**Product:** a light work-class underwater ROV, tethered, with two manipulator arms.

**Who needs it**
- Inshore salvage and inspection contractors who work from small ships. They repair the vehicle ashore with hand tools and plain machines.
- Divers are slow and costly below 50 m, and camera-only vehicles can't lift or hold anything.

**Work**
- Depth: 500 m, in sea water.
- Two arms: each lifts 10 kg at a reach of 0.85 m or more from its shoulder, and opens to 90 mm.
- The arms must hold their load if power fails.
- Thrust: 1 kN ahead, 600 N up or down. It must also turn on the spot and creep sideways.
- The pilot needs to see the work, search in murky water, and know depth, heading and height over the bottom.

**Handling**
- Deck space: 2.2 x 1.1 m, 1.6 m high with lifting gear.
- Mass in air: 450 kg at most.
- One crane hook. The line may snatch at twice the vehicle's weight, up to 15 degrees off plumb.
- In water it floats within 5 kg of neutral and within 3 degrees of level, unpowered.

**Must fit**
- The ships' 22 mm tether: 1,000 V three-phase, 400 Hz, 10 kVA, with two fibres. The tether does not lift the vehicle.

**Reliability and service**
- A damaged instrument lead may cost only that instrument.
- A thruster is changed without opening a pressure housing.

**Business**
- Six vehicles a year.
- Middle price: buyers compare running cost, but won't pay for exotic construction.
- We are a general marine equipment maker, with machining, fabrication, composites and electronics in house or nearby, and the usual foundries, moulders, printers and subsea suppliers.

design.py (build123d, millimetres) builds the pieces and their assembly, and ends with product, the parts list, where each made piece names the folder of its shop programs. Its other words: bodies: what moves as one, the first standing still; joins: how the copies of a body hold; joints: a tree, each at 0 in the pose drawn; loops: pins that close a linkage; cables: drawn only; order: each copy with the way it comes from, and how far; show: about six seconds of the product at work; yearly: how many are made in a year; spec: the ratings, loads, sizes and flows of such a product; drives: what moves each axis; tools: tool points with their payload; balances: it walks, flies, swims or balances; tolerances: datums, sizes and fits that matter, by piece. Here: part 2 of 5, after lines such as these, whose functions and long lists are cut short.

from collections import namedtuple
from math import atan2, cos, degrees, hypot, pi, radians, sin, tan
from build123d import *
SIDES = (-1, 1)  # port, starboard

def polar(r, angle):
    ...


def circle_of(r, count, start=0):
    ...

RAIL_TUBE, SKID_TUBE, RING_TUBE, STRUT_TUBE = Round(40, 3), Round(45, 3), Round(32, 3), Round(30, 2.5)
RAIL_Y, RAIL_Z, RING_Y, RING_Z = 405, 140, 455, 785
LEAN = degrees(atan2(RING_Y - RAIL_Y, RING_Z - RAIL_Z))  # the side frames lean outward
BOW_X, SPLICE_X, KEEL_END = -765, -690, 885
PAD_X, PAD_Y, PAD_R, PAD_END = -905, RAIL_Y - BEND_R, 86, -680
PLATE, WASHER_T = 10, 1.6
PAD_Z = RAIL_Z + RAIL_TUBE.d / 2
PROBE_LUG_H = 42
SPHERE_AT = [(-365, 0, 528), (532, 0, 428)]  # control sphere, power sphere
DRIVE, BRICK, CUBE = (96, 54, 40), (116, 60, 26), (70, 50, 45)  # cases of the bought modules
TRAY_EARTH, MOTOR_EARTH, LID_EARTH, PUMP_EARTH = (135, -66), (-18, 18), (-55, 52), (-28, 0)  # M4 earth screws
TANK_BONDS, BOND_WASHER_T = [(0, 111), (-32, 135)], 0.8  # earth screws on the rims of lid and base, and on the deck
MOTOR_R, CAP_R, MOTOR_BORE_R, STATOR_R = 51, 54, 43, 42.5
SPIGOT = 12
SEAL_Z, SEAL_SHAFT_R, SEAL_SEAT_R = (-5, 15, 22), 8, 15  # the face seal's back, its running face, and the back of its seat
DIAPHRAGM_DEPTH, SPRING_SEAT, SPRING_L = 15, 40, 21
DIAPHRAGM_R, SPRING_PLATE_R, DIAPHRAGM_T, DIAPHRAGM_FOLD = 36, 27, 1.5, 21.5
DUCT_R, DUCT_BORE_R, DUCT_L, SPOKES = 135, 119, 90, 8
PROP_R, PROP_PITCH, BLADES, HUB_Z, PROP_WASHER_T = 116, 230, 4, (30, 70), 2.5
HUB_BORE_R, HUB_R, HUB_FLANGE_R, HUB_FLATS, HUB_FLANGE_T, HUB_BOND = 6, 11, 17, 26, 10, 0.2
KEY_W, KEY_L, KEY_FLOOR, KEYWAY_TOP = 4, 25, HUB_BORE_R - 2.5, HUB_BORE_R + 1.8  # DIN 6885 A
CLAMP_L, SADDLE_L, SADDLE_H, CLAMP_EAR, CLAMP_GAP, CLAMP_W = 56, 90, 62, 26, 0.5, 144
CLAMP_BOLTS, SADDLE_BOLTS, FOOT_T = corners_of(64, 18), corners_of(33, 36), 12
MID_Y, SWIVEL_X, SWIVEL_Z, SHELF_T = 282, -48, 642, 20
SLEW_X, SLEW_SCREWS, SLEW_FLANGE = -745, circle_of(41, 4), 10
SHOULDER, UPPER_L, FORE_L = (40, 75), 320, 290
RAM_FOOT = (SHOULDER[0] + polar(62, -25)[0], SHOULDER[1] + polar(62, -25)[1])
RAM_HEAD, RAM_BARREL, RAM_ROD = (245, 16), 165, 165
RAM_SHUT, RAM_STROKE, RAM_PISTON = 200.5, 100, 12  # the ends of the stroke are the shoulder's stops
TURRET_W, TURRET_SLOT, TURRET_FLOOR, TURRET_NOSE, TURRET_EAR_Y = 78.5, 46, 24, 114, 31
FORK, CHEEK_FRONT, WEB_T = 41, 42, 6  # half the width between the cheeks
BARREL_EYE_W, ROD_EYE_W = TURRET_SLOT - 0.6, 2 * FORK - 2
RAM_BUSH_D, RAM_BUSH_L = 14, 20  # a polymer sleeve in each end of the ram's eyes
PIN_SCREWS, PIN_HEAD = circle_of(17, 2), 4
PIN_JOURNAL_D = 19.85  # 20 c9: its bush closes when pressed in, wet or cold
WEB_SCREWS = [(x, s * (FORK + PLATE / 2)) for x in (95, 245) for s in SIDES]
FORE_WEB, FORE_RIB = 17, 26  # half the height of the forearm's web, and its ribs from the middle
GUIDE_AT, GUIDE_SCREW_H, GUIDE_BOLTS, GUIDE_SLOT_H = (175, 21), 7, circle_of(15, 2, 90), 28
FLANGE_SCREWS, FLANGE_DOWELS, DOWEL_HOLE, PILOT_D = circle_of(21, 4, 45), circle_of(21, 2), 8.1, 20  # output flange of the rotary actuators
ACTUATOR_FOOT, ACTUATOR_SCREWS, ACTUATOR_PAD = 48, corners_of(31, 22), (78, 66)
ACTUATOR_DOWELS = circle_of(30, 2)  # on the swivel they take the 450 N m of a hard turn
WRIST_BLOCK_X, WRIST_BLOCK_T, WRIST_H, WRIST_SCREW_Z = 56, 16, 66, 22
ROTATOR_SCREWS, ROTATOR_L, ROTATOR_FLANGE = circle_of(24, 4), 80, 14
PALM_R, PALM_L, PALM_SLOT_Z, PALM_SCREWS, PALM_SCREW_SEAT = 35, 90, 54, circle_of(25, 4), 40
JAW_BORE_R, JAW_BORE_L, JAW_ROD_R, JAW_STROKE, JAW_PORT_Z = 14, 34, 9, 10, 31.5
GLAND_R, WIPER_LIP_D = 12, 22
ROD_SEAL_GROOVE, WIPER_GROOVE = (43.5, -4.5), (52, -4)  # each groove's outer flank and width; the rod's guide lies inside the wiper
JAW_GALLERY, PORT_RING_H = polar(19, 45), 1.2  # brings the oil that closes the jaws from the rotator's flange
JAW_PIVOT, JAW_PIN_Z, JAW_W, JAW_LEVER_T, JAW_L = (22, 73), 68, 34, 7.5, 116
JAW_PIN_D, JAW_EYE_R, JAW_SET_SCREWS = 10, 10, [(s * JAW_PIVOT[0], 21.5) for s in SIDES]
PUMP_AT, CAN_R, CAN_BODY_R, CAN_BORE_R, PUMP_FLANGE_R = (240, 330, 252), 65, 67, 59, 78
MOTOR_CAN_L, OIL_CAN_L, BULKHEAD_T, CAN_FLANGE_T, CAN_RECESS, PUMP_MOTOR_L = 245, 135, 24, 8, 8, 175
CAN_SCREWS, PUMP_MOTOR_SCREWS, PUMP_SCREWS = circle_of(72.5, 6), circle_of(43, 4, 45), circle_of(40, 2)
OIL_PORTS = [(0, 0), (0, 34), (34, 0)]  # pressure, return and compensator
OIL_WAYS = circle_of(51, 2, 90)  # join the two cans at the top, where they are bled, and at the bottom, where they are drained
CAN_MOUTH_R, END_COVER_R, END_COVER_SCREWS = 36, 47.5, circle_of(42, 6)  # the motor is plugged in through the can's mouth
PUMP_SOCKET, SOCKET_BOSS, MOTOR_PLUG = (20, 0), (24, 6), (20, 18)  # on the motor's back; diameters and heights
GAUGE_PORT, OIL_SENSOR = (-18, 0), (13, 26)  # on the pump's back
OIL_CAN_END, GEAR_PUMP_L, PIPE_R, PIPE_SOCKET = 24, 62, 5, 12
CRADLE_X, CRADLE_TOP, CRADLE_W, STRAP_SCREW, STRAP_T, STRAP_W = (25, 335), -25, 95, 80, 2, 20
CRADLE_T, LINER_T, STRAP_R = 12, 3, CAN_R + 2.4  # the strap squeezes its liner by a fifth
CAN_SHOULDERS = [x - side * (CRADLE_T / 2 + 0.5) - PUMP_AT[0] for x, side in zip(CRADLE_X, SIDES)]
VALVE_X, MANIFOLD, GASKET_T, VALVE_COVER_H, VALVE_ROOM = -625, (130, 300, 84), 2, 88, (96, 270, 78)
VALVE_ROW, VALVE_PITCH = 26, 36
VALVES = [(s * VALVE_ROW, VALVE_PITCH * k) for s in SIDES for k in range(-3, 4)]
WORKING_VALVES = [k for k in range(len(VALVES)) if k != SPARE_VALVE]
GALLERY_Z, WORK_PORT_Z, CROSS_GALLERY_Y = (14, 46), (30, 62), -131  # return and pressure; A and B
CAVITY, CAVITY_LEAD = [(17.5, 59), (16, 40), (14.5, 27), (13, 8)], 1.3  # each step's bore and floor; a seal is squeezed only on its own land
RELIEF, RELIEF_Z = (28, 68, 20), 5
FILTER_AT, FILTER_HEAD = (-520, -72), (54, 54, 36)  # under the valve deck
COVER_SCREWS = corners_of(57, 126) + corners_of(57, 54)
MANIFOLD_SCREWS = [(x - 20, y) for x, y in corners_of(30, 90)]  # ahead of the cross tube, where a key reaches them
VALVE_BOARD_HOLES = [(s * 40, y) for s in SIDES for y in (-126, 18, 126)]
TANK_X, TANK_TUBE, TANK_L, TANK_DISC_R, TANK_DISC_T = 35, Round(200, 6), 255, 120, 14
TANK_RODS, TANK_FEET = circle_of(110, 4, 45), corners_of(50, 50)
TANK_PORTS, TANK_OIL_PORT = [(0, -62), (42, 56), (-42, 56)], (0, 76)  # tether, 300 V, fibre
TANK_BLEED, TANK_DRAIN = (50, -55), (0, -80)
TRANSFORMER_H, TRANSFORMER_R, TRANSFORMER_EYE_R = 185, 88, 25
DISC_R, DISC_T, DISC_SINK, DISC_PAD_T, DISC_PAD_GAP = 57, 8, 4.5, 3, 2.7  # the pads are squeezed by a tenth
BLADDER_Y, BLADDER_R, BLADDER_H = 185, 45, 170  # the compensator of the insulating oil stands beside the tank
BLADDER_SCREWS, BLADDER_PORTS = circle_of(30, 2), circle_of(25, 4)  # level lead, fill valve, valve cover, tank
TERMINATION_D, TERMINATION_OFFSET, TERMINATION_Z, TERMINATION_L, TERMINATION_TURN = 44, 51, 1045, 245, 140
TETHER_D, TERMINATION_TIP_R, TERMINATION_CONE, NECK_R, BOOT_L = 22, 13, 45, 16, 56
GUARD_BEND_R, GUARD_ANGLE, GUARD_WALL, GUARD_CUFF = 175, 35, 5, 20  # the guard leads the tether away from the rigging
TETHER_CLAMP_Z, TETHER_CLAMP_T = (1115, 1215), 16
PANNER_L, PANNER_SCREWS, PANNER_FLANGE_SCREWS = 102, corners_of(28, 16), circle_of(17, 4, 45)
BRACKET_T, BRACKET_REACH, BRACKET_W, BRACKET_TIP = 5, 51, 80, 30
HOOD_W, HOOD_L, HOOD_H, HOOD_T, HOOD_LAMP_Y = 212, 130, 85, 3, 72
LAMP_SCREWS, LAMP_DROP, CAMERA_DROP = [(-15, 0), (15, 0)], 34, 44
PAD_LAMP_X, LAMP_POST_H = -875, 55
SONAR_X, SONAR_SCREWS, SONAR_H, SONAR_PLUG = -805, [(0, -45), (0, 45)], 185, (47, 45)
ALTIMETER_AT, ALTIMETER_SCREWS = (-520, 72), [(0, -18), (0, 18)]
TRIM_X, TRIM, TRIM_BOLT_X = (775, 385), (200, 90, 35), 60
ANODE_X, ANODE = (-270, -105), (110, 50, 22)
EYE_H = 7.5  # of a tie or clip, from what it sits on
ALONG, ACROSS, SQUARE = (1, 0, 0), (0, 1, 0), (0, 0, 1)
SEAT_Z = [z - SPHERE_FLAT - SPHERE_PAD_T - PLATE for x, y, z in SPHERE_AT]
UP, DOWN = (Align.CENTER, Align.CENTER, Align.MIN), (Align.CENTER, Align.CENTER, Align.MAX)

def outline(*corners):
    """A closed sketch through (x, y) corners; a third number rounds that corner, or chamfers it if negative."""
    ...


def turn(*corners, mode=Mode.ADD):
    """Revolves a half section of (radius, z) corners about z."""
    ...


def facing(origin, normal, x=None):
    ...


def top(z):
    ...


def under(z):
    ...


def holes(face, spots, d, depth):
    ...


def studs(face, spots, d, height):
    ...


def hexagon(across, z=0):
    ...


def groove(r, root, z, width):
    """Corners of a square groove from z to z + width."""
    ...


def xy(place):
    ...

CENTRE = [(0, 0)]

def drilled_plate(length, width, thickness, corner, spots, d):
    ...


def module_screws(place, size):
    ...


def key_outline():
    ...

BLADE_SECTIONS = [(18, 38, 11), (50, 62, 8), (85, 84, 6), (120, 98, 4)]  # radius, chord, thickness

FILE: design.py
def propeller(hand):
    middle, bore, floor = sum(HUB_Z) / 2, HUB_R + HUB_BOND, HUB_Z[0] + HUB_FLANGE_T
    with BuildPart() as blade:
        for r, chord, thickness in BLADE_SECTIONS:
            with BuildSketch(facing((r, 0, middle), ALONG, ACROSS)):
                Ellipse(chord / 2, thickness / 2, rotation=hand * degrees(atan2(PROP_PITCH, 2 * pi * r)))
        loft()
        Cylinder(PROP_R, 2 * DUCT_L, rotation=(0, 0, 180), mode=Mode.INTERSECT)
    with BuildPart() as part:
        turn((bore + 0.6, HUB_Z[0]), (27, HUB_Z[0]), (24, HUB_Z[1], -1), (bore, HUB_Z[1]), (bore, floor + 0.6), (bore + 0.6, floor))
        with PolarLocations(0, BLADES, 45):
            add(blade.part)
        with BuildSketch(top(HUB_Z[0])):
            Circle(HUB_FLANGE_R + HUB_BOND)
            Rectangle(3 * HUB_FLANGE_R, HUB_FLATS + 2 * HUB_BOND, mode=Mode.INTERSECT)
        extrude(amount=HUB_FLANGE_T, mode=Mode.SUBTRACT)  # pocket for the hub's flange
    return part.part


def make_left_propeller():
    return propeller(-1)


def make_right_propeller():
    return propeller(1)


def make_clamp_saddle():
    """Clamped to the motor on the bench, then screwed on from behind its foot."""
    half = [(44, -SADDLE_H, 2), (CLAMP_W / 2, -24, 10), (CLAMP_W / 2, -CLAMP_GAP, 2)]
    with BuildPart() as part:
        extrude(outline(*half, *[(-x, y, r) for x, y, r in half[::-1]]), SADDLE_L / 2, both=True)
        holes(top(SADDLE_L / 2), CENTRE, 2 * MOTOR_R, SADDLE_L)
        holes(facing((0, -CLAMP_GAP, 0), ACROSS, ALONG), CLAMP_BOLTS, 6, 18)  # M6
        holes(facing((0, -SADDLE_H, 0), (0, -1, 0), ALONG), SADDLE_BOLTS, 8, 17)  # M8
    return part.part


def make_clamp_cap():
    with BuildPart() as part:
        with BuildSketch() as end:
            Circle(MOTOR_R + 8)
            with Locations((0, CLAMP_GAP)):
                Rectangle(CLAMP_W, CLAMP_W, align=(Align.CENTER, Align.MIN), mode=Mode.INTERSECT)
                Rectangle(CLAMP_W, CLAMP_EAR - CLAMP_GAP, align=(Align.CENTER, Align.MIN))
            fillet(end.vertices().group_by(Axis.Y)[-1].filter_by(lambda v: abs(v.X) < CLAMP_W / 2 - 1), 6.5)
        extrude(amount=CLAMP_L / 2, both=True)
        holes(top(CLAMP_L / 2), CENTRE, 2 * MOTOR_R, CLAMP_L)
        holes(facing((0, CLAMP_EAR, 0), ACROSS, ALONG), CLAMP_BOLTS, 6.6, CLAMP_EAR)
    return part.part


# ---- Arms
def make_turret():
    side = facing((0, -TURRET_W / 2, 0), (0, -1, 0), ALONG)
    with BuildPart() as part:
        extrude(Plane.XZ * outline((-32, SLEW_FLANGE), (70, SLEW_FLANGE, 10), (TURRET_NOSE, 30, 12), (TURRET_NOSE, 62, 12), (58, 101, 24), (14, 101, 24),
                                   (-32, 36, 10)), TURRET_W / 2, both=True)
        with Locations((0, 0, TURRET_FLOOR)):
            Box(300, TURRET_SLOT, 100, align=UP, mode=Mode.SUBTRACT)
        holes(side, [SHOULDER], 23, TURRET_W)  # H7 for the flanged bushes
        holes(side, [RAM_FOOT], 12, TURRET_W)
        holes(facing((TURRET_NOSE, TURRET_EAR_Y, RAM_FOOT[1]), ALONG), CENTRE, 4, 14)  # M4
        holes(under(SLEW_FLANGE), FLANGE_DOWELS, DOWEL_HOLE, TURRET_FLOOR - SLEW_FLANGE)
        holes(under(SLEW_FLANGE), CENTRE, PILOT_D, TURRET_FLOOR - SLEW_FLANGE)
        holes(under(SLEW_FLANGE), FLANGE_SCREWS, 9, TURRET_FLOOR - SLEW_FLANGE)
    return part.part


def make_arm_cheek():
    with BuildPart() as part:
        extrude(outline((-32, -30, 26), (70, -CHEEK_FRONT, 60), (UPPER_L + 40, -CHEEK_FRONT, 38), (UPPER_L + 40, 40, 38), (-32, 30, 26)), PLATE, dir=SQUARE)
        holes(top(PLATE), [(0, 0), (UPPER_L, 0)], PILOT_D, PLATE)
        holes(Pos(UPPER_L, 0, PLATE), FLANGE_SCREWS, 9, PLATE)
        holes(Pos(UPPER_L, 0, PLATE), FLANGE_DOWELS, DOWEL_HOLE, PLATE)
        holes(top(PLATE), [RAM_HEAD], 12, PLATE)
        holes(facing((RAM_HEAD[0], RAM_HEAD[1] + 22, PLATE / 2), ACROSS), CENTRE, 4, 18)  # M4
        holes(top(PLATE), [(60 + 46 * k, 0) for k in range(4)], 26, PLATE)
        holes(facing((0, -CHEEK_FRONT, PLATE / 2), (0, -1, 0), ALONG), [(x, 0) for x, y in WEB_SCREWS if y > 0], 5, 16)  # M5
        holes(top(PLATE), PIN_SCREWS, 5, PLATE)
        holes(Pos(0, GUIDE_SCREW_H, PLATE), [GUIDE_AT], 5.5, PLATE)
    return part.part


def make_arm_web():
    with BuildPart() as part:
        with BuildSketch():
            with Locations((170, 0)):
                RectangleRounded(180, 2 * (FORK + PLATE) + 6, 5)
                with GridLocations(180, 0, 2, 1):
                    RectangleRounded(104, 72, 16, mode=Mode.SUBTRACT)
        extrude(amount=WEB_T)
        holes(top(WEB_T), WEB_SCREWS, 5.5, WEB_T)
    return part.part


def make_shoulder_pin():
    """A stub axle, screwed to the cheek and running in the bush."""
    r, length = PILOT_D / 2 - 0.02, FORK + PLATE - TURRET_SLOT / 2
    with BuildPart() as part:
        turn((0, PIN_HEAD), (23, PIN_HEAD, -1), (23, 0), (r, 0), (r, 1 - PLATE), (PIN_JOURNAL_D / 2, -PLATE),
             (PIN_JOURNAL_D / 2, -length, -1), (0, -length))
        holes(top(PIN_HEAD), PIN_SCREWS, 5.5, PIN_HEAD)
    return part.part


def make_forearm():
    """Lies on its side: z is along the elbow's axis."""
    half, (high, wide) = FORE_L / 2 - ACTUATOR_FOOT, ACTUATOR_PAD
    with BuildPart() as part:
        with BuildSketch():
            Rectangle(2 * half, high)
            with GridLocations(0, high, 1, 2):
                RectangleRounded(2 * (half - PLATE), high - 2 * FORE_WEB, 8.5, mode=Mode.SUBTRACT)
            with GridLocations(2 * FORE_RIB, 0, 3, 1):
                SlotOverall(40, 18, mode=Mode.SUBTRACT)
        extrude(amount=wide / 2, both=True)
        for side in SIDES:
            holes(facing((side * half, 0, 0), (side, 0, 0), ACROSS), ACTUATOR_SCREWS, 6.6, PLATE)
        holes(facing((-FORE_RIB, FORE_WEB, 0), ACROSS, ALONG), GUIDE_BOLTS, 5.5, 2 * FORE_WEB)
    return part.part


def make_hose_guide():  # stands between the cheeks of the upper arm, and on the forearm
    with BuildPart() as part:
        with BuildSketch():
            add(outline((-FORK, 0), (FORK, 0), (FORK, GUIDE_SLOT_H + 15, 10), (-FORK, GUIDE_SLOT_H + 15, 10)))
            with Locations((0, GUIDE_SLOT_H)):
                RectangleRounded(66, 14, 5, mode=Mode.SUBTRACT)
        extrude(amount=PLATE)
        holes(facing((0, 0, PLATE / 2), (0, -1, 0), SQUARE), GUIDE_BOLTS, 5, 16)  # M5
        for side in SIDES:
            holes(facing((side * FORK, GUIDE_SCREW_H, PLATE / 2), (side, 0, 0)), CENTRE, 5, 16)
    return part.part


WRIST_SCREWS = [(WRIST_BLOCK_X + WRIST_BLOCK_T / 2, side * WRIST_SCREW_Z) for side in SIDES]


def make_wrist_cheek():
    end, half = WRIST_BLOCK_X + WRIST_BLOCK_T + 2, WRIST_H / 2
    with BuildPart() as part:
        extrude(outline((-half, -half, 30), (end, -half, 4), (end, half, 4), (-half, half, 30)), PLATE, dir=SQUARE)
        holes(top(PLATE), CENTRE, PILOT_D, PLATE)
        holes(top(PLATE), FLANGE_SCREWS, 9, PLATE)
        holes(top(PLATE), FLANGE_DOWELS, DOWEL_HOLE, PLATE)
        holes(top(PLATE), WRIST_SCREWS, 6.6, PLATE)
    return part.part


def make_wrist_block():
    with BuildPart() as part:
        Box(WRIST_H + 4, 2 * FORK, WRIST_BLOCK_T, align=DOWN)
        holes(top(0), ROTATOR_SCREWS, 6.6, WRIST_BLOCK_T)
        holes(top(0), CENTRE, PILOT_D, WRIST_BLOCK_T)
        for side in SIDES:
            holes(facing((0, side * FORK, -WRIST_BLOCK_T / 2), (0, side, 0), ALONG), circle_of(WRIST_SCREW_Z, 2), 6, 20)  # M6
    return part.part


def make_palm():
    """The jaw cylinder, forked for the jaws."""
    side = facing((0, -PALM_R, 0), (0, -1, 0), ALONG)
    port = Rot(0, 0, 45) * Location(facing((PALM_R, 0, JAW_PORT_Z), ALONG))
    gallery = Pos(*JAW_GALLERY) * Location(under(0))
    with BuildPart() as part:
        turn((JAW_BORE_R, 0, -1), (PALM_R, 0, -0.5), (PALM_R, PALM_L, -2), (JAW_ROD_R, PALM_L), *groove(JAW_ROD_R, GLAND_R, *WIPER_GROOVE),
             *groove(JAW_ROD_R, GLAND_R, *ROD_SEAL_GROOVE), (JAW_ROD_R, JAW_BORE_L, -0.6), (JAW_BORE_R, JAW_BORE_L))
        holes(top(PALM_L), CENTRE, WIPER_LIP_D, PALM_L - WIPER_GROOVE[0])
        with Locations((0, 0, PALM_SLOT_Z)):
            Box(3 * PALM_R, JAW_W + 0.4, PALM_L, align=UP, mode=Mode.SUBTRACT)
        holes(top(PALM_L), PALM_SCREWS, 9.5, PALM_L - PALM_SCREW_SEAT)
        holes(under(0), PALM_SCREWS, 5.5, PALM_SCREW_SEAT)
        holes(side, [(s * JAW_PIVOT[0], JAW_PIVOT[1]) for s in SIDES], 8, 2 * PALM_R)
        holes(top(PALM_L), JAW_SET_SCREWS, 4, PALM_L - JAW_PIVOT[1] - 2.5)  # M4
        holes(side, [(0, JAW_PIN_Z)], JAW_PIN_D + 1, 2 * PALM_R)  # lets the cross pin in
        holes(port, CENTRE, 15, 2)
        holes(gallery, CENTRE, 6, PORT_RING_H)
        holes(gallery, CENTRE, 3, JAW_PORT_Z + 1.5)
        holes(port, CENTRE, 8, 14)  # M8 x 1, plugged
        holes(port, CENTRE, 3, PALM_R - JAW_BORE_R + 1)
    return part.part


PISTON_TOP, PISTON_RING_Z, SPIGOT_RING_Z = 20, 14.5, 4


def make_jaw_piston():
    """Its collar ends the stroke before the seal reaches the port; shut jaws leave it 1 mm to go. The rod seal's track never passes the wiper."""
    head, rod, collar = JAW_BORE_R - 0.04, JAW_ROD_R - 0.03, JAW_BORE_L - JAW_STROKE
    with BuildPart() as part:
        turn((0, 9), (head, 9, -0.5), *groove(head, JAW_BORE_R - 2, PISTON_RING_Z - 1.7, 3.4), (head, PISTON_TOP, -0.5), (11.5, PISTON_TOP), (11.5, collar),
             (rod, collar), (rod, JAW_PIN_Z + 11, -1), (0, JAW_PIN_Z + 11))
        holes(facing((0, JAW_ROD_R, JAW_PIN_Z), ACROSS), CENTRE, JAW_PIN_D, 2 * JAW_ROD_R)
    return part.part


JAW_LEVER = Rot(0, 0, degrees(atan2(JAW_PIN_Z - JAW_PIVOT[1], -JAW_PIVOT[0])))


def make_jaw():
    """About its pivot: x outward, y along the hand. The lever's slotted eye lies beside the piston rod."""
    grip, eye = -JAW_PIVOT[0], JAW_LEVER * Pos(JAW_PIVOT[0] + 0.3, 0)
    with BuildPart() as part:
        extrude(outline((-10, -10, 9), (11, -10, 9), (20, 55, 60), (-9, JAW_L, 4), (grip, JAW_L), (grip, JAW_L - 28), (0, 58, 20), (-10, 22, 8)),
                JAW_W / 2, both=True)
        with BuildSketch(top(-JAW_W / 2)):
            add(outline((2, -9), (2, 14), (-10, 14), (-10, 8, 4.5), xy(eye * Pos(0, -JAW_EYE_R)), xy(eye * Pos(0, JAW_EYE_R))))
            with Locations(eye):
                Circle(JAW_EYE_R)
                SlotCenterToCenter(1.2, JAW_PIN_D + 0.1, mode=Mode.SUBTRACT)
        extrude(amount=JAW_LEVER_T, dir=SQUARE)
        holes(top(JAW_W / 2), CENTRE, 8.1, JAW_W)
    return part.part


# ---- Hydraulic power
def bulkhead_port(side):
    return facing((0, side * PUMP_FLANGE_R, BULKHEAD_T / 2), (0, side, 0), ALONG)


def make_pump_bulkhead():
    r, front, back = CAN_BORE_R - 0.05, -SPIGOT, BULKHEAD_T + SPIGOT
    with BuildPart() as part:
        turn((25, front, -0.5), (r, front, -1), *groove(r, CAN_BORE_R - 2, front + 4, 3.4), (r, 0), (PUMP_FLANGE_R, 0, -0.5),
             (PUMP_FLANGE_R, BULKHEAD_T, -0.5), (r, BULKHEAD_T), *groove(r, CAN_BORE_R - 2, back - 7.4, 3.4), (r, back, -1), (25, back, -0.5))
        holes(top(BULKHEAD_T), CAN_SCREWS, 5.5, BULKHEAD_T)
        holes(top(back), PUMP_MOTOR_SCREWS, 6.6, back - front)
        holes(top(back), PUMP_SCREWS, 6, 16)  # M6
        holes(top(back), OIL_WAYS, 8, back - front)
        for side in SIDES:
            holes(bulkhead_port(side), CENTRE, 15, 1)
            holes(bulkhead_port(side), CENTRE, 8, 13)  # M8 x 1
            holes(bulkhead_port(side), CENTRE, 4, PUMP_FLANGE_R - OIL_WAYS[0][1])
    return part.part


def can_wall(length, shoulder):
    """The shoulder stops against the cradle."""
    return [(CAN_BORE_R, 0, -0.8), (PUMP_FLANGE_R, 0, -0.5), (PUMP_FLANGE_R, CAN_FLANGE_T, -0.5), (CAN_BODY_R, CAN_FLANGE_T), (CAN_BODY_R, shoulder),
            (CAN_R, shoulder), (CAN_R, length, 5)]


def make_motor_can():
    floor, dish = MOTOR_CAN_L - CAN_RECESS - 16, MOTOR_CAN_L - CAN_RECESS
    with BuildPart() as part:
        turn(*can_wall(MOTOR_CAN_L, -CAN_SHOULDERS[0]), (52, MOTOR_CAN_L), (48, dish), (CAN_MOUTH_R, dish, -0.8), (CAN_MOUTH_R, floor), (CAN_BORE_R, floor))
        holes(under(0), CAN_SCREWS, 5.5, CAN_FLANGE_T)
        holes(top(dish), END_COVER_SCREWS, 4, 12)  # M4
    return part.part


def make_end_cover():
    """Carries the pump's connector, and goes on without turning once the lead is plugged in."""
    r = CAN_MOUTH_R - 0.04
    with BuildPart() as part:
        turn((8, -SPIGOT), (r, -SPIGOT, -1), *groove(r, CAN_MOUTH_R - 2, 4 - SPIGOT, 3.4), (r, 0), (END_COVER_R, 0, -0.5), (END_COVER_R, CAN_RECESS, -0.5),
             (8, CAN_RECESS))  # M16 x 1.5
        holes(top(CAN_RECESS), END_COVER_SCREWS, 4.5, CAN_RECESS)
    return part.part


def make_oil_can():
    floor = OIL_CAN_L - OIL_CAN_END
    with BuildPart() as part:
        turn(*can_wall(OIL_CAN_L, CAN_SHOULDERS[1] - BULKHEAD_T), (0, OIL_CAN_L), (0, floor), (CAN_BORE_R, floor))
        turn((0, floor), (PIPE_R + 0.8, floor), (PIPE_R, floor + 0.8), (PIPE_R, floor + PIPE_SOCKET), (0, floor + PIPE_SOCKET + 3), mode=Mode.SUBTRACT)
        holes(under(0), CAN_SCREWS, 5, CAN_FLANGE_T)  # M5
        holes(top(OIL_CAN_L), OIL_PORTS, 8, OIL_CAN_END)  # M8 x 1
    return part.part


PIPE_L, PIPE_RING_Z = OIL_CAN_L - OIL_CAN_END - SPIGOT - GEAR_PUMP_L + 2 * PIPE_SOCKET - 1, 4


def make_pressure_pipe():
    """Plugs into the pump's outlet and into the end of the can, with 1 mm of end play."""
    r = PIPE_R - 0.04
    half = [(2, 0), (r, 0, -0.5), *groove(r, PIPE_R - 1.2, PIPE_RING_Z - 1, 2), (r, PIPE_SOCKET + 2), (PIPE_R + 1, PIPE_SOCKET + 3)]
    with BuildPart() as part:
        turn(*half, *[(x, PIPE_L - z, *edge) for x, z, *edge in half[::-1]])
    return part.part


def make_cradle():
    """About the can's axis; +x is outboard."""
    rail = (RAIL_Y - PUMP_AT[1], RAIL_Z - PUMP_AT[2])
    with BuildPart() as part:
        extrude(outline((CRADLE_W, CRADLE_TOP), (-CRADLE_W, CRADLE_TOP), (-CRADLE_W, -62, 10), (rail[0] - 8, rail[1] - 10), (rail[0] + 15, rail[1])),
                CRADLE_T, dir=SQUARE)
        holes(top(CRADLE_T), CENTRE, 2 * CAN_R, CRADLE_T)
        holes(top(CRADLE_T), [rail], RAIL_TUBE.d + 0.2, CRADLE_T)
        holes(facing((0, CRADLE_TOP, CRADLE_T / 2), ACROSS, ALONG), circle_of(STRAP_SCREW, 2), 6, 20)  # M6
    return part.part


def make_strap():
    r, t = STRAP_R, STRAP_T
    with BuildPart() as part:
        with BuildSketch():
            Circle(r + t)
            Circle(r, mode=Mode.SUBTRACT)
            Rectangle(3 * r, 2 * r, align=(Align.CENTER, Align.MIN), mode=Mode.INTERSECT)
            for s in SIDES:
                add(outline((s * r, 0), (s * r, CRADLE_TOP, 2 * t), (s * CRADLE_W, CRADLE_TOP), (s * CRADLE_W, CRADLE_TOP + t),
                            (s * (r + t), CRADLE_TOP + t, t), (s * (r + t), 0)))
        extrude(amount=STRAP_W / 2, both=True)
        holes(facing((0, CRADLE_TOP + t, 0), ACROSS, ALONG), circle_of(STRAP_SCREW, 2), 7, t)
    return part.part


def make_strap_liner():
    with BuildPart() as part:
        with BuildSketch(Plane.XZ), Locations((CAN_R + LINER_T / 2, 0)):
            Rectangle(LINER_T, CRADLE_T)
        revolve(axis=Axis.Z, revolution_arc=180)
    return part.part


def manifold_side(side):
    return facing((side * MANIFOLD[0] / 2, 0, 0), (side, 0, 0), (0, side, 0))


def manifold_end(side):
    return facing((0, side * MANIFOLD[1] / 2, 0), (0, side, 0), (-side, 0, 0))


def make_manifold():
    width, length, height = MANIFOLD
    galleries = [(s * VALVE_ROW, z) for s in SIDES for z in GALLERY_Z]
    with BuildPart() as part:
        Box(width, length, height, align=UP)
        holes(top(height), VALVES, 20, 14)  # M20 x 1.5 cartridge cavities
        for (d, floor), (below, _) in zip(CAVITY, CAVITY[1:] + [(0, 0)]):
            holes(top(height), VALVES, d, height - floor)  # H8
            with Locations(top(floor)), Locations(*VALVES):
                Cone(below / 2, d / 2, CAVITY_LEAD if below else d / 2 * tan(radians(20)), align=DOWN, mode=Mode.SUBTRACT)
        for side in SIDES:
            holes(manifold_end(side), galleries, 11, length / 2)
            holes(manifold_end(side), galleries, 12, 11)  # M12 x 1; the other ports are M8 x 1
        holes(manifold_side(1), [(CROSS_GALLERY_Y, z) for z in GALLERY_Z], 7, width / 2 + VALVE_ROW)
        holes(manifold_side(1), [(CROSS_GALLERY_Y, z) for z in GALLERY_Z], 8, 12)
        for side in SIDES:
            ports = [(y, z) for x, y in VALVES if x > 0 for z in WORK_PORT_Z]
            drains = [(side * y, GALLERY_Z[0]) for x, y in (VALVES[k] for k in WORKING_VALVES) if side * x > 0]
            holes(manifold_side(side), ports + drains, 4.5, width / 2 - VALVE_ROW)
            holes(manifold_side(side), ports, 8, 12)
        holes(top(height), COVER_SCREWS, 6, 15)  # M6
        holes(top(height), VALVE_BOARD_HOLES, 3, 9)  # M3
        holes(under(0), MANIFOLD_SCREWS, 6, 16)  # M6
    return part.part


def make_valve_gasket():
    with BuildPart() as part:
        with BuildSketch():
            RectangleRounded(*MANIFOLD[:2], 8)
            RectangleRounded(*VALVE_ROOM[:2], 10.5, mode=Mode.SUBTRACT)
        extrude(amount=GASKET_T)
        holes(top(GASKET_T), COVER_SCREWS, 6.6, GASKET_T)
    return part.part


COVER_END = facing((0, MANIFOLD[1] / 2, 64), ACROSS, ALONG)
COVER_PORT_X, COVER_BLEED = 20, (-36, -90)


def make_valve_cover():
    with BuildPart() as part:
        with BuildSketch():
            RectangleRounded(*MANIFOLD[:2], 8)
        extrude(amount=VALVE_COVER_H)
        with BuildSketch():
            RectangleRounded(*VALVE_ROOM[:2], 10.5)
        extrude(amount=VALVE_ROOM[2], mode=Mode.SUBTRACT)
        for face in (top(VALVE_COVER_H), under(0)):
            holes(face, COVER_SCREWS, 6.6, VALVE_COVER_H / 2)
        holes(COVER_END, [(-COVER_PORT_X, 0)], 16, 20)  # M16 x 1.5
        holes(COVER_END, [(COVER_PORT_X, 0)], 8, 20)  # M8 x 1
        holes(top(VALVE_COVER_H), [COVER_BLEED], 8, VALVE_COVER_H - VALVE_ROOM[2])
    return part.part


# ---- Transformer tank
TANK_BORE_R = TANK_TUBE.d / 2 - TANK_TUBE.wall + 1


def make_tank_tube():
    r, bore, seal = TANK_TUBE.d / 2, TANK_TUBE.d / 2 - TANK_TUBE.wall, TANK_BORE_R
    with BuildPart() as part:
        turn((seal, 0, -1), (r, 0), (r, TANK_L), (seal, TANK_L, -1), (seal, TANK_L - 14), (bore, TANK_L - 16), (bore, 16), (seal, 14))
    return part.part


def tank_disc():
    r = TANK_BORE_R - 0.08
    turn((0, -TANK_DISC_T), (TANK_DISC_R, -TANK_DISC_T, -1), (TANK_DISC_R, 0, -1), (r, 0), *groove(r, TANK_BORE_R - 2.4, 4, 4), (r, SPIGOT, -1), (0, SPIGOT))


def make_tank_base():
    with BuildPart() as part:
        tank_disc()
        holes(top(0), TANK_RODS, 8, TANK_DISC_T)  # M8
        holes(under(-TANK_DISC_T), TANK_FEET, 8, 19)
        holes(top(SPIGOT), CENTRE, 12, 20)  # M12
        holes(top(0), TANK_BONDS[:1], 4, TANK_DISC_T)  # M4
        holes(Pos(*TANK_DRAIN) * Location(under(-TANK_DISC_T)), CENTRE, 8, TANK_DISC_T + SPIGOT)  # M8 x 1
    return part.part

def make_transformer_disc():
    """Spreads the screw's 10 kN over the pad, at 1.2 MPa; its hub lies in the transformer's eye."""
    hub, end = TRANSFORMER_EYE_R - 0.5, -DISC_SINK - DISC_T
    with BuildPart() as part:
        turn((6.5, end), (hub, end, -1), (hub, 0), (DISC_R, 0, -0.5), (DISC_R, DISC_T, -1), (10, DISC_T), (10, -DISC_SINK), (6.5, -DISC_SINK))
    return part.part


def make_transformer_pad():
    return make_ring(2 * TRANSFORMER_EYE_R, 2 * DISC_R, DISC_PAD_T)


RECTIFIER_SEAT = Pos(0, 0, SPIGOT)


def make_tank_lid():
    """Drawn upside down, like the base."""
    with BuildPart() as part:
        tank_disc()
        holes(top(0), TANK_RODS, 9, TANK_DISC_T)
        holes(under(-TANK_DISC_T), TANK_PORTS, 16, TANK_DISC_T + SPIGOT)  # M16 x 1.5
        holes(under(-TANK_DISC_T), [TANK_OIL_PORT, TANK_BLEED], 8, TANK_DISC_T + SPIGOT)  # M8 x 1
        holes(top(SPIGOT), [LID_EARTH] + [xy(p) for p in module_screws(RECTIFIER_SEAT, BRICK)], 4, 12)  # M4
        holes(under(-TANK_DISC_T), TANK_BONDS[:1], 4, TANK_DISC_T)
    return part.part


# ---- Camera head and lamps
def make_head_bracket():
    """An equal angle about the point where the axes of its two hole patterns cross."""
    a, t, tip = BRACKET_REACH, BRACKET_T, -BRACKET_TIP
    with BuildPart() as part:
        extrude(Plane.YZ * outline((tip, a), (a, a, 8), (a, tip), (a + t, tip), (a + t, a + t, 8 + t), (tip, a + t)), BRACKET_W / 2, both=True)
        fillet(part.edges().filter_by(Axis.Z).group_by(Axis.Y)[0] + part.edges().filter_by(Axis.Y).group_by(Axis.Z)[0], 12)
        holes(top(a + t), PANNER_FLANGE_SCREWS, 5.5, t)
        holes(facing((0, a + t, 0), ACROSS, ALONG), PANNER_SCREWS, 6.6, t)
    return part.part


HOOD_RAKE, HOOD_RAKE_FROM = 45, 15


def make_camera_hood():
    half, t = HOOD_W / 2, HOOD_T
    with BuildPart() as part:
        extrude(Plane.YZ * outline((-half, -HOOD_H), (-half, 0, 4), (half, 0, 4), (half, -HOOD_H), (half + t, -HOOD_H), (half + t, t, 4 + t),
                                   (-half - t, t, 4 + t), (-half - t, -HOOD_H)), HOOD_L / 2, both=True)
        for side in SIDES:
            end = side * HOOD_L / 2
            extrude(Plane.XZ * outline((end, -HOOD_RAKE_FROM), (end, -HOOD_H), (end - side * HOOD_RAKE, -HOOD_H)), HOOD_W, both=True, mode=Mode.SUBTRACT)
        holes(top(t), PANNER_SCREWS + [(x, s * HOOD_LAMP_Y) for x, _ in LAMP_SCREWS for s in SIDES], 6.6, t)
    return part.part


def make_lamp_post():
    with BuildPart() as part:
        Box(50, 25, LAMP_POST_H, align=DOWN)
        holes(top(0), LAMP_SCREWS, 6.6, LAMP_POST_H)
    return part.part


# ---- Bought parts, to their outer sizes
CAP_HEADS = {3: 5.5, 4: 7, 5: 8.5, 6: 10, 8: 13, 10: 16, 12: 18}
HEX_SIZES = {8: (13, 5.3, 6.8, 9.2), 10: (16, 6.4, 8.4, 11.4), 12: (18, 7.5, 10.8, 14.4), 16: (24, 10, 14.8, 19.6)}  # flats, head, nut, nut with collar


def make_cap_screw(d, length):
    with BuildPart() as part:
        turn((0, -length), (d / 2, -length), (d / 2, 0), (CAP_HEADS[d] / 2, 0), (CAP_HEADS[d] / 2, d), (0, d))
        extrude(hexagon(0.8 * d, d), -0.55 * d, mode=Mode.SUBTRACT)
    return part.part


def make_hex_bolt(d, length):
    with BuildPart() as part:
        extrude(hexagon(HEX_SIZES[d][0]), HEX_SIZES[d][1])
        Cylinder(d / 2, length, align=DOWN)
    return part.part


def make_lock_nut(d):
    flats, _, nut, whole = HEX_SIZES[d]
    with BuildPart() as part:
        extrude(hexagon(flats), nut)
        Cylinder(0.45 * flats, whole, align=UP)
        holes(top(whole), CENTRE, d, whole)
    return part.part


def make_ring(bore, outside, width, edge=0):
    """Washers, bearing rings, seals and the motor's laminations."""
    ease = (-edge,) if edge else ()
    with BuildPart() as part:
        turn((bore / 2, 0, *ease), (outside / 2, 0, *ease), (outside / 2, width, *ease), (bore / 2, width, *ease))
    return part.part


def make_circlip(bore, outside, width, gap):
    with BuildPart() as part:
        with BuildSketch():
            Circle(outside / 2)
            Circle(bore / 2, mode=Mode.SUBTRACT)
            Rectangle(outside, gap, align=(Align.MIN, Align.CENTER), mode=Mode.SUBTRACT)
        extrude(amount=width)
    return part.part


def make_pin(d, length, align=UP):
    with BuildPart() as part:
        Cylinder(d / 2, length, align=align)
        chamfer(part.edges().filter_by(GeomType.CIRCLE), 0.4)
    return part.part


def make_propeller_key():
    with BuildPart() as part:
        extrude(key_outline(), KEY_W)
    return part.part


def make_o_ring(bore, cord):
    with BuildPart() as part:
        Torus((bore + cord) / 2, cord / 2)
    return part.part


def make_rod_seal():
    """Its heel lies at z = 0, its lips look toward the oil."""
    r = JAW_ROD_R
    with BuildPart() as part:
        turn((r + 0.1, 0), (GLAND_R - 0.1, 0), (GLAND_R + 0.2, -4), (GLAND_R - 0.8, -4), ((r + GLAND_R) / 2, -2), (r + 0.8, -4), (r - 0.3, -4))
    return part.part


def make_rod_wiper():
    r = JAW_ROD_R
    with BuildPart() as part:
        turn((r + 0.4, -3.8), (GLAND_R + 0.1, -3.8), (GLAND_R + 0.1, 0), (r + 1.7, 0), (r + 0.5, 2), (r - 0.2, 2), (r + 0.4, 0))
    return part.part


def make_bush():
    with BuildPart() as part:
        turn((10, 1.5), (15, 1.5), (15, 0), (11.52, 0), (11.52, -15, -0.5), (10, -15))
    return part.part


CONNECTOR_H, CONNECTOR_STEM, NIPPLE_H = 56, 15, 22


def make_connector():
    """A keyed bulkhead socket with its moulded plug and locking sleeve."""
    with BuildPart() as part:
        turn((0, -CONNECTOR_STEM), (8, -CONNECTOR_STEM), (8, 0), (10, 0), (10, 12), (13, 12), (13, 36, -1), (10, 36), (7, CONNECTOR_H), (0, CONNECTOR_H))
        extrude(hexagon(22), 8)
    return part.part


EARTH_LUG_L, EARTH_LUG_T, EARTH_BARREL_R, LOCK_WASHER_T = 16, 0.8, 2, 0.5


def make_earth_lug():
    with BuildPart() as part:
        with BuildSketch():
            Circle(4)
            Rectangle(EARTH_LUG_L - 1, 5, align=(Align.MIN, Align.CENTER))
            Circle(2.15, mode=Mode.SUBTRACT)
        extrude(amount=EARTH_LUG_T)
        studs(facing((EARTH_LUG_L, 0, EARTH_BARREL_R + 0.2), (-1, 0, 0)), CENTRE, 2 * EARTH_BARREL_R, 8)
    return part.part


def cable_eye():
    """Takes a cable of up to 10 mm that runs along x."""
    with Locations(facing((0, 0, EYE_H), ALONG)):
        Cylinder(EYE_H - 0.7, 5)
        Cylinder(5.2, 5, mode=Mode.SUBTRACT)


def make_cable_tie(d):
    with BuildPart() as part:
        with Locations(facing((0, 0, -d / 2), ACROSS)):
            Cylinder(d / 2 + 1.3, 7.6)
            Cylinder(d / 2, 7.6, mode=Mode.SUBTRACT)
        cable_eye()
    return part.part


def make_cable_clip():
    with BuildPart() as part:
        Cylinder(8, 1.5, align=UP)
        cable_eye()
    return part.part


def make_plug(d):
    with BuildPart() as part:
        turn((0, -8), (d / 2, -8), (d / 2, 0), (d / 2 + 3, 0), (d / 2 + 3, 4), (0, 4))
        extrude(hexagon(d / 2, 4), -3, mode=Mode.SUBTRACT)
    return part.part


def make_nipple(d, jet=4, shank=0):
    """With a shank it is the hollow bolt of a relief valve, and opens into it behind the orifice."""
    tip = -shank - 8
    with BuildPart() as part:
        turn((0, tip), (d / 2, tip), (d / 2, 0), (4.5, 0), (4.5, NIPPLE_H), (0, NIPPLE_H))
        extrude(hexagon(d + 4), 7)
        holes(top(NIPPLE_H), CENTRE, 4, NIPPLE_H - tip - 1)
        holes(under(tip), CENTRE, jet, 1)
        if shank:
            holes(facing((d / 2, 0, -shank / 2), ALONG), CENTRE, 2.5, d)
    return part.part


def make_relief_valve():
    """Lies on the manifold's side at z = 0, y upward; the adjusters of its two poppets stand on top."""
    width, height, depth = RELIEF
    ports = [(0, z) for z in WORK_PORT_Z]
    with BuildPart() as part:
        with Locations((0, RELIEF_Z + height / 2)):
            Box(*RELIEF, align=UP)
        with BuildSketch(facing((0, RELIEF_Z + height, depth / 2), ACROSS, SQUARE)), GridLocations(0, width / 2, 1, 2):
            RegularPolygon(5, 6, major_radius=False)
        extrude(amount=8)
        holes(top(depth), ports, 8.2, depth)
        holes(top(depth / 2 + 3), ports, 11, 6)
        holes(top(6), [(0, GALLERY_Z[0])], 4.5, 6)
    return part.part


BANJO_TAIL, BANJO_L = Pos(0, 0, 6) * Rot(0, 90, 0), 26


def make_banjo():
    """Eye and hollow bolt; the hose leaves along x."""
    with BuildPart() as part:
        turn((0, -8), (4, -8), (4, 0), (7, 0), (7, 12), (0, 12))
        extrude(hexagon(12, 12), 4)
        studs(BANJO_TAIL, CENTRE, 9, BANJO_L)
        holes(BANJO_TAIL * Pos(0, 0, BANJO_L), CENTRE, 3, BANJO_L)
        holes(under(-8), CENTRE, 4, 17)
    return part.part


def make_fill_valve():
    with BuildPart() as part:
        turn((0, -8), (4, -8), (4, 0), (5, 0), (5, 7), (6.5, 7), (6.5, 16, -1), (0, 16))
        extrude(hexagon(12), 5)
    return part.part


def make_vent_valve():
    """A vacuum tool screws onto its head and lifts the poppet, to test or purge the closed sphere, or to let air in before it is opened."""
    with BuildPart() as part:
        turn((0, -CONNECTOR_STEM), (8, -CONNECTOR_STEM, -1), (8, 0), (9, 0), (9, 26, -1), (0, 26))
        extrude(hexagon(20), 8)
        holes(under(-CONNECTOR_STEM), CENTRE, 8, CONNECTOR_STEM + 12)
        holes(top(26), CENTRE, 11, 6)
    return part.part


def oil_ports(face, spots, rise):
    """M8 x 1 ports in bosses that rise to the face."""
    studs(face.offset(-rise), spots, 15, rise)
    holes(face, spots, 8, 9)


def make_seal_head():
    """Spring, rubber bellows and carbon face at their working length; its cup bears on the circlip."""
    back, face, _ = SEAL_Z
    grip = SEAL_SHAFT_R - 0.25  # the bellows are stretched 3% onto the shaft
    with BuildPart() as part:
        turn((8.7, back), (14, back, -0.5), (14, face - 3), (11.5, face - 3), (11.5, face), (9, face), (9, face - 8), (grip, face - 8),
             (grip, back + 4), (8.7, back + 4))
    return part.part


def make_transformer():
    """Its middle is potted with resin and drilled for the screw."""
    eye = TRANSFORMER_H - DISC_SINK - DISC_T
    with BuildPart() as part:
        turn((6.25, 0), (TRANSFORMER_R, 0, 4), (TRANSFORMER_R, TRANSFORMER_H, 4), (TRANSFORMER_EYE_R, TRANSFORMER_H, -1), (TRANSFORMER_EYE_R, eye), (6.25, eye))
    return part.part


def make_standoff(length):
    with BuildPart() as part:
        extrude(hexagon(5.5), length)
        Cylinder(1.5, 5, align=DOWN)
        holes(top(length), CENTRE, 3, 8)
    return part.part


def make_diaphragm():
    """Its fold rolls between the spring plate and the cap, either way, as the oil swells and shrinks."""
    t, plate, bore, floor, fold = DIAPHRAGM_T, SPRING_PLATE_R, DIAPHRAGM_R, -DIAPHRAGM_DEPTH, -DIAPHRAGM_FOLD
    with BuildPart() as part:
        turn((0, floor), (plate, floor, 1), (plate, fold, 4), (bore, fold, 4), (bore, -t), (41.5, -t), (41.5, 0), (bore - t, 0, t),
             (bore - t, fold + t, 4 - t), (plate + t, fold + t, 4 - t), (plate + t, floor + t, 1 + t), (0, floor + t))
    return part.part


MODULE_FLANGE = 4.5


def make_module(size):
    length, width, height = size
    with BuildPart() as part:
        Box(length, width, MODULE_FLANGE, align=UP)
        Box(length - 22, width, height, align=UP)
        holes(top(MODULE_FLANGE), [xy(p) for p in module_screws(Pos(), size)], 4.5, MODULE_FLANGE)
    return part.part


ACTUATOR_PORTS, ACTUATOR_PORT_FACE = [(0, -12), (0, 12)], facing((0, 47, 0), ACROSS, ALONG)


def make_actuator_case():
    """Foot-mounted vane actuator: its axis is z, its foot looks along +x, its ports along +y."""
    with BuildPart() as part:
        turn((28, -35), (45, -35, -4), (45, 35, -4), (28, 35))
        with Locations((ACTUATOR_FOOT, 0)):
            Box(18, *ACTUATOR_PAD, align=(Align.MAX, Align.CENTER, Align.CENTER))
        oil_ports(ACTUATOR_PORT_FACE, ACTUATOR_PORTS, 5)
        holes(facing((ACTUATOR_FOOT, 0, 0), ALONG, ACROSS), ACTUATOR_DOWELS, 7.98, 12)
        holes(facing((ACTUATOR_FOOT, 0, 0), ALONG, ACROSS), ACTUATOR_SCREWS, 6, 14)
    return part.part


def output_flange(face):
    studs(face, CENTRE, PILOT_D - 0.05, 4)
    studs(face, FLANGE_DOWELS, 8, 9)
    holes(face, FLANGE_SCREWS, 8, 18)


def make_actuator_shaft():
    with BuildPart() as part:
        turn((0, -FORK), (32, -FORK), (32, -35.1), (27.95, -35.1), (27.95, 35.1), (32, 35.1), (32, FORK), (0, FORK))
        output_flange(top(FORK))
        output_flange(under(-FORK))
    return part.part


SLEW_PORTS, SLEW_PORT_FACE = [(0, -60), (0, -35)], facing((52, 0, 0), ALONG, ACROSS)


def make_slew_case():
    with BuildPart() as part:
        turn((0, -95), (50, -95, -8), (50, 0), (28, 0), (28, -60), (36, -60), (36, -80), (0, -80))
        oil_ports(SLEW_PORT_FACE, SLEW_PORTS, 5)
        holes(top(0), SLEW_SCREWS, 8, 18)
    return part.part


def make_slew_shaft():
    with BuildPart() as part:
        turn((0, -79.9), (35.9, -79.9), (35.9, -60.1), (27.95, -60.1), (27.95, 0.1), (30, 0.1), (30, PLATE + SLEW_FLANGE), (0, PLATE + SLEW_FLANGE))
        output_flange(top(PLATE + SLEW_FLANGE))
    return part.part


RAM_PORTS, RAM_PORT_FACE = [(26, 0), (48, 0)], facing((25, 0, 0), ALONG, SQUARE)
RAM_PIPE_TURN = 40  # from the ports, so that the pipe clears the arm's web


def make_ram_barrel():
    """The first port opens under the piston; the second feeds the rod side through a pipe along the barrel."""
    floor, pipe, (cap_port, _), (rod_port, _) = RAM_SHUT - RAM_ROD, [polar(19.5, RAM_PIPE_TURN)], *RAM_PORTS
    gland, elbows = floor + RAM_STROKE + RAM_PISTON, facing(polar(23, RAM_PIPE_TURN), polar(1, RAM_PIPE_TURN), SQUARE)
    with BuildPart() as part:
        turn((0, 8), (11, 8), (17, 18), (17, RAM_BARREL, -2), (7.05, RAM_BARREL), (7.05, gland + 6), (10, gland + 6), (10, gland), (12.5, gland), (12.5, floor),
             (5, floor), (5, cap_port - 3), (0, cap_port - 3))
        Cylinder(12, BARREL_EYE_W, rotation=(90, 0, 0))
        Cylinder(RAM_BUSH_D / 2, TURRET_SLOT, rotation=(90, 0, 0), mode=Mode.SUBTRACT)
        studs(top(rod_port), pipe, 6, gland + 3 - rod_port)
        studs(elbows.offset(-9), [(rod_port, 0), (gland + 3, 0)], 12, 9)
        oil_ports(RAM_PORT_FACE, RAM_PORTS, 11)
        holes(RAM_PORT_FACE, RAM_PORTS[:1], 3, 22)
        holes(top(gland + 3), pipe, 3, gland + 3 - rod_port)
        holes(facing((16, pipe[0][1], rod_port), ACROSS), CENTRE, 2, pipe[0][1])
        holes(elbows.offset(-1.5), [(gland + 3, 0)], 4, 13)
    return part.part


def make_ram_rod():
    with BuildPart() as part:
        turn((0, -8), (7, -8), (7, RAM_PISTON - RAM_ROD), (12.45, RAM_PISTON - RAM_ROD), (12.45, -RAM_ROD), (0, -RAM_ROD))
        Cylinder(12, ROD_EYE_W, rotation=(90, 0, 0))
        Cylinder(RAM_BUSH_D / 2, 2 * FORK, rotation=(90, 0, 0), mode=Mode.SUBTRACT)
    return part.part


def make_ram_bush():
    """Its free sizes: pressed in, its bore closes to 12 E10."""
    return make_ring(12.18, RAM_BUSH_D + 0.08, RAM_BUSH_L, 0.3)


ROTATOR_PORTS, ROTATOR_PORT_FACE = [(z, y) for z in (22, 52) for y in (-12, 12)], facing((36, 0, 0), ALONG, SQUARE)
ROTATOR_SPLAY = (12, -12, 28, -28)  # the far pair of hoses passes outside the near pair


def make_rotator_case():
    with BuildPart() as part:
        turn((0, -4), (9.97, -4), (9.97, 0), (33, 0), (33, ROTATOR_L, -3), (18, ROTATOR_L), (18, 45), (24, 45), (24, 30), (0, 30))
        oil_ports(ROTATOR_PORT_FACE, ROTATOR_PORTS, 11)
        holes(under(0), ROTATOR_SCREWS, 6, 14)
    return part.part


def make_rotator_shaft():
    """Its spigot closes the jaw cylinder and feeds the oil that opens the jaws; a port in its flange feeds the oil that closes them."""
    face, spigot = ROTATOR_L + ROTATOR_FLANGE, JAW_BORE_R - 0.03
    with BuildPart() as part:
        turn((2, 30.1), (23.9, 30.1), (23.9, 44.9), (17.95, 44.9), (17.95, ROTATOR_L + 0.5), (PALM_R, ROTATOR_L + 0.5), (PALM_R, face),
             (spigot, face), *groove(spigot, JAW_BORE_R - 2, face + SPIGOT_RING_Z - 1.7, 3.4), (spigot, face + 8, -0.5), (2, face + 8))
        holes(top(face), PALM_SCREWS, 5, 12)
        holes(top(face), [JAW_GALLERY], 3, 10)
    return part.part


def flatted_shaft(z, play=0):
    with BuildSketch(top(z)) as sketch:
        Circle(7 + play)
        with Locations((5.5 + play, 0)):
            Rectangle(4, 14, align=(Align.MIN, Align.CENTER), mode=Mode.SUBTRACT)
    return sketch.sketch


def make_coupling():
    with BuildPart() as part:
        Cylinder(16, 36)
        for side in SIDES:
            extrude(flatted_shaft(side * 2, 0.02), side * 16, mode=Mode.SUBTRACT)
    return part.part


SOCKET_FACE = under(-PUMP_MOTOR_L - SOCKET_BOSS[1])


def make_pump_motor():
    with BuildPart() as part:
        turn((0, -PUMP_MOTOR_L), (55, -PUMP_MOTOR_L, -8), (55, 0), (24.97, 0), (24.97, 3), (0, 3))
        extrude(flatted_shaft(0), 22)
        holes(top(0), PUMP_MOTOR_SCREWS, 6, 15)
        holes(under(-PUMP_MOTOR_L), [PUMP_EARTH], 4, 12)
        holes(top(0), OIL_WAYS, 10, PUMP_MOTOR_L)  # oil channels
        studs(under(-PUMP_MOTOR_L), [PUMP_SOCKET], *SOCKET_BOSS)
        holes(SOCKET_FACE, [PUMP_SOCKET], 16, 9)
    return part.part


def make_motor_plug():
    d, height = MOTOR_PLUG
    with BuildPart() as part:
        turn((0, -8), (8, -8, -0.5), (8, 0), (d / 2, 0), (d / 2, height, 3), (0, height))
    return part.part


def make_oil_sensor():
    d, height = OIL_SENSOR
    with BuildPart() as part:
        turn((0, -8), (4, -8, -0.5), (4, 0), (d / 2, 0), (d / 2, height, -1), (0, height))
        extrude(hexagon(14), 6)
    return part.part


def make_gear_pump():
    with BuildPart() as part:
        with BuildSketch():
            SlotOverall(98, 40)
        extrude(amount=10)
        Box(56, 46, GEAR_PUMP_L, align=UP)
        holes(top(GEAR_PUMP_L), CENTRE, 2 * PIPE_R, PIPE_SOCKET)
        holes(top(GEAR_PUMP_L), [GAUGE_PORT], 8, 9)
        turn((0, 0), (24.97, 0), (24.97, -3), (0, -3))
        extrude(flatted_shaft(0), -22)
        holes(top(10), PUMP_SCREWS, 6.6, 10)
    return part.part


COMPENSATOR_Z, COMPENSATOR_PORTS, GLAND_H = (-235, 125), circle_of(30, 3, 90), 15  # level lead, outlet, fill valve


def make_compensator():
    front, back = COMPENSATOR_Z
    with BuildPart() as part:
        turn((0, front - 25), (8, front - 25), (8, front), (CAN_R, front, 8), *groove(CAN_R, CAN_BODY_R, CAN_SHOULDERS[0], CAN_SHOULDERS[1] - CAN_SHOULDERS[0]),
             (CAN_R, back, 8), (0, back))
        studs(top(back), COMPENSATOR_PORTS[:1], 12, GLAND_H)
        holes(top(back), COMPENSATOR_PORTS[1:], 8, 9)
    return part.part


def make_tank_compensator():
    with BuildPart() as part:
        turn((0, 0), (BLADDER_R, 0, -1), (BLADDER_R, BLADDER_H, 6), (0, BLADDER_H))
        studs(top(BLADDER_H), BLADDER_PORTS[:1], 12, GLAND_H)
        holes(top(BLADDER_H), BLADDER_PORTS[1:], 8, 9)
        holes(under(0), BLADDER_SCREWS, 6, 14)
    return part.part


FILTER_PORTS = [facing((x, y, -FILTER_HEAD[2] / 2), (x, y, 0)) for x, y in ((0, -FILTER_HEAD[1] / 2), (FILTER_HEAD[0] / 2, 0))]  # in, out


def make_oil_filter():
    with BuildPart() as part:
        Box(*FILTER_HEAD, align=DOWN)
        turn((0, 0), (24, 0), (24, -105, 10), (0, -105))
        holes(top(0), ALTIMETER_SCREWS, 6, 11)
        for port in FILTER_PORTS:
            holes(port, CENTRE, 8, 9)
    return part.part


def make_valve():
    """A sealed land in each step of the cavity; its waists let the oil in the galleries pass on to the next valve."""
    height, waist, lands = MANIFOLD[2], 4.5, []
    for (_, floor), (d, _) in zip(CAVITY, CAVITY[1:]):
        lands += groove(waist, d / 2 - 0.03, floor - height - 2, -5)
    nose = CAVITY[-1][1] + 2 - height
    with BuildPart() as part:
        turn((0, 45), (6, 45), (6, 40), (16, 40), (16, 6), (13, 6), (13, 0), (10, 0), (10, -10), (waist, -10), *lands, (waist, nose), (0, nose))
    return part.part


def make_panner_case():
    with BuildPart() as part:
        turn((0, 0), (40, 0, -2), (40, PANNER_L - 8, -4), (15, PANNER_L - 8), (15, 75), (22, 75), (22, 60), (0, 60))
        holes(under(0), PANNER_SCREWS, 6, 14)
    return part.part


def make_panner_shaft():
    with BuildPart() as part:
        turn((0, 60.1), (21.9, 60.1), (21.9, 74.9), (14.95, 74.9), (14.95, PANNER_L - 7.8), (25, PANNER_L - 7.8), (25, PANNER_L), (0, PANNER_L))
        holes(top(PANNER_L), PANNER_FLANGE_SCREWS, 5, 7.6)
    return part.part


def instrument(drop, foot, screws, *section):
    """A round housing that hangs under its foot and looks along -x."""
    with BuildPart() as housing:
        turn(*section)
    with BuildPart() as part:
        Box(*foot, drop - 15, align=DOWN)
        with Locations(facing((0, 0, -drop), ALONG)):
            add(housing.part)
        holes(top(0), screws, 6, 14)
    return part.part


def make_camera():
    return instrument(CAMERA_DROP, (70, 44), PANNER_SCREWS, (0, -66), (28, -66), (31, -72), (40, -72, -2), (40, -50), (37, -50), (37, 50, -6), (10, 50), (10, 62), (0, 62))


def make_lamp():
    return instrument(LAMP_DROP, (44, 18), LAMP_SCREWS, (0, -46), (22, -46), (25, -50), (30, -50, -2), (30, -28), (24, -24), (24, 32, -5), (8, 32), (8, 44), (0, 44))


def make_sonar():
    """Stands upright, so that the head in its boot sweeps the horizon."""
    with BuildPart() as part:
        Box(36, 110, 16, align=UP)
        turn((0, 0), (32, 0), (32, SONAR_H - 68), (36, SONAR_H - 65), (36, SONAR_H, 24), (0, SONAR_H))
        studs(facing((0, 0, SONAR_PLUG[1]), ACROSS), CENTRE, 20, SONAR_PLUG[0])
        holes(under(0), SONAR_SCREWS, 6, 14)
    return part.part


def make_altimeter():
    with BuildPart() as part:
        turn((0, 0), (27, 0), (27, -85), (31, -88), (31, -110, -3), (0, -110))
        holes(top(0), ALTIMETER_SCREWS, 6, 14)
    return part.part


def make_depth_probe():
    with BuildPart() as part:
        turn((0, 24), (5, 24), (5, 0), (11, 0), (11, -85), (7, -100), (0, -100))
    return part.part


LEAK_PROBE = (25, 8, 4)


def make_leak_probe():
    with BuildPart() as part:
        Box(*LEAK_PROBE, align=UP)
    return part.part


def make_termination():
    r, collar = TERMINATION_D / 2, TETHER_CLAMP_Z[0] - TERMINATION_Z  # its collar pulls against the lower clamp
    with BuildPart() as part:
        turn((0, 0), (NECK_R, 0, -1), (NECK_R, BOOT_L), (r, BOOT_L), (r + 4, BOOT_L + 4), (r + 4, collar), (r, collar), (r, TERMINATION_L - TERMINATION_CONE),
             (TERMINATION_TIP_R, TERMINATION_L), (0, TERMINATION_L))
    return part.part


def make_tether_boot():
    with BuildPart() as part:
        turn((6, -5), (NECK_R + 4, -5, 6), (NECK_R + 4, BOOT_L), (NECK_R, BOOT_L), (NECK_R, 0), (6, 0))
    return part.part


def make_tether_guard():
    """Its cuff sits on the termination's cone; it bends toward +x."""
    r, mouth = TETHER_D / 2, TERMINATION_TIP_R + (TERMINATION_D / 2 - TERMINATION_TIP_R) * GUARD_CUFF / TERMINATION_CONE
    with BuildPart() as part:
        with BuildSketch():
            Circle(r + GUARD_WALL)
            Circle(r, mode=Mode.SUBTRACT)
        revolve(axis=Axis((GUARD_BEND_R, 0, 0), ACROSS), revolution_arc=GUARD_ANGLE)
        turn((TERMINATION_TIP_R, 0), (mouth, -GUARD_CUFF), (mouth + 2, -GUARD_CUFF), (r + GUARD_WALL, 0))
    return part.part


def make_trim_weight():
    return drilled_plate(*TRIM, 10, circle_of(TRIM_BOLT_X, 2), 11)


def make_anode():
    return drilled_plate(*ANODE, 20, CENTRE, 11)


# ---- Where things sit
def at(place, x=0, y=0, z=0):
    return (place * Pos(x, y, z)).position


def toward(place, x=0, y=0, z=0):
    return (at(place, x, y, z) - place.position).normalized()


def spread(places, spots=CENTRE, z=0, turned=Rot()):
    """A place for each spot on each of the places."""
    return [place * Pos(x, y, z) * turned for place in places for x, y in spots]


def copies(piece, places):
    return [piece.moved(place) for place in places]


FLIP, UPRIGHT, AHEAD = Rot(180, 0, 0), Rot(90, 0, 0), Rot(0, 90, 0)
OUTWARD = [Rot(-90 * side, 0, 0) for side in SIDES]  # z to port, z to starboard
SIDE_JIGS = [Pos(0, side * RAIL_Y, RAIL_Z) * Rot(90 - side * LEAN, 0, 0) for side in SIDES]
RING_JIGS = [Pos(0, 0, RING_Z) * FLIP, Pos(0, 0, RING_Z)]
PADS = [Pos(SLEW_X, side * PAD_Y, PAD_Z) for side in SIDES]
PAD_LAMPS = [Pos(PAD_LAMP_X, side * PAD_Y, PAD_Z) for side in SIDES]
PROBE_LUG = Pos(BOW_X - RAIL_TUBE.d / 2, 0, RAIL_Z - PLATE / 2) * Rot(0, 0, 90)
PROBE = PROBE_LUG * Pos(0, PROBE_LUG_H)
SEATS = [Pos(x, 0, z) for (x, _, _), z in zip(SPHERE_AT, SEAT_Z)]

SWIVEL = Pos(SWIVEL_X, 0, SWIVEL_Z)
SWIVEL_CASE = SWIVEL * AHEAD * UPRIGHT
SENSOR_SEAT = SWIVEL * Pos(0, ACTUATOR_PAD[1] / 2, -ACTUATOR_FOOT - SHELF_T / 2) * OUTWARD[1]
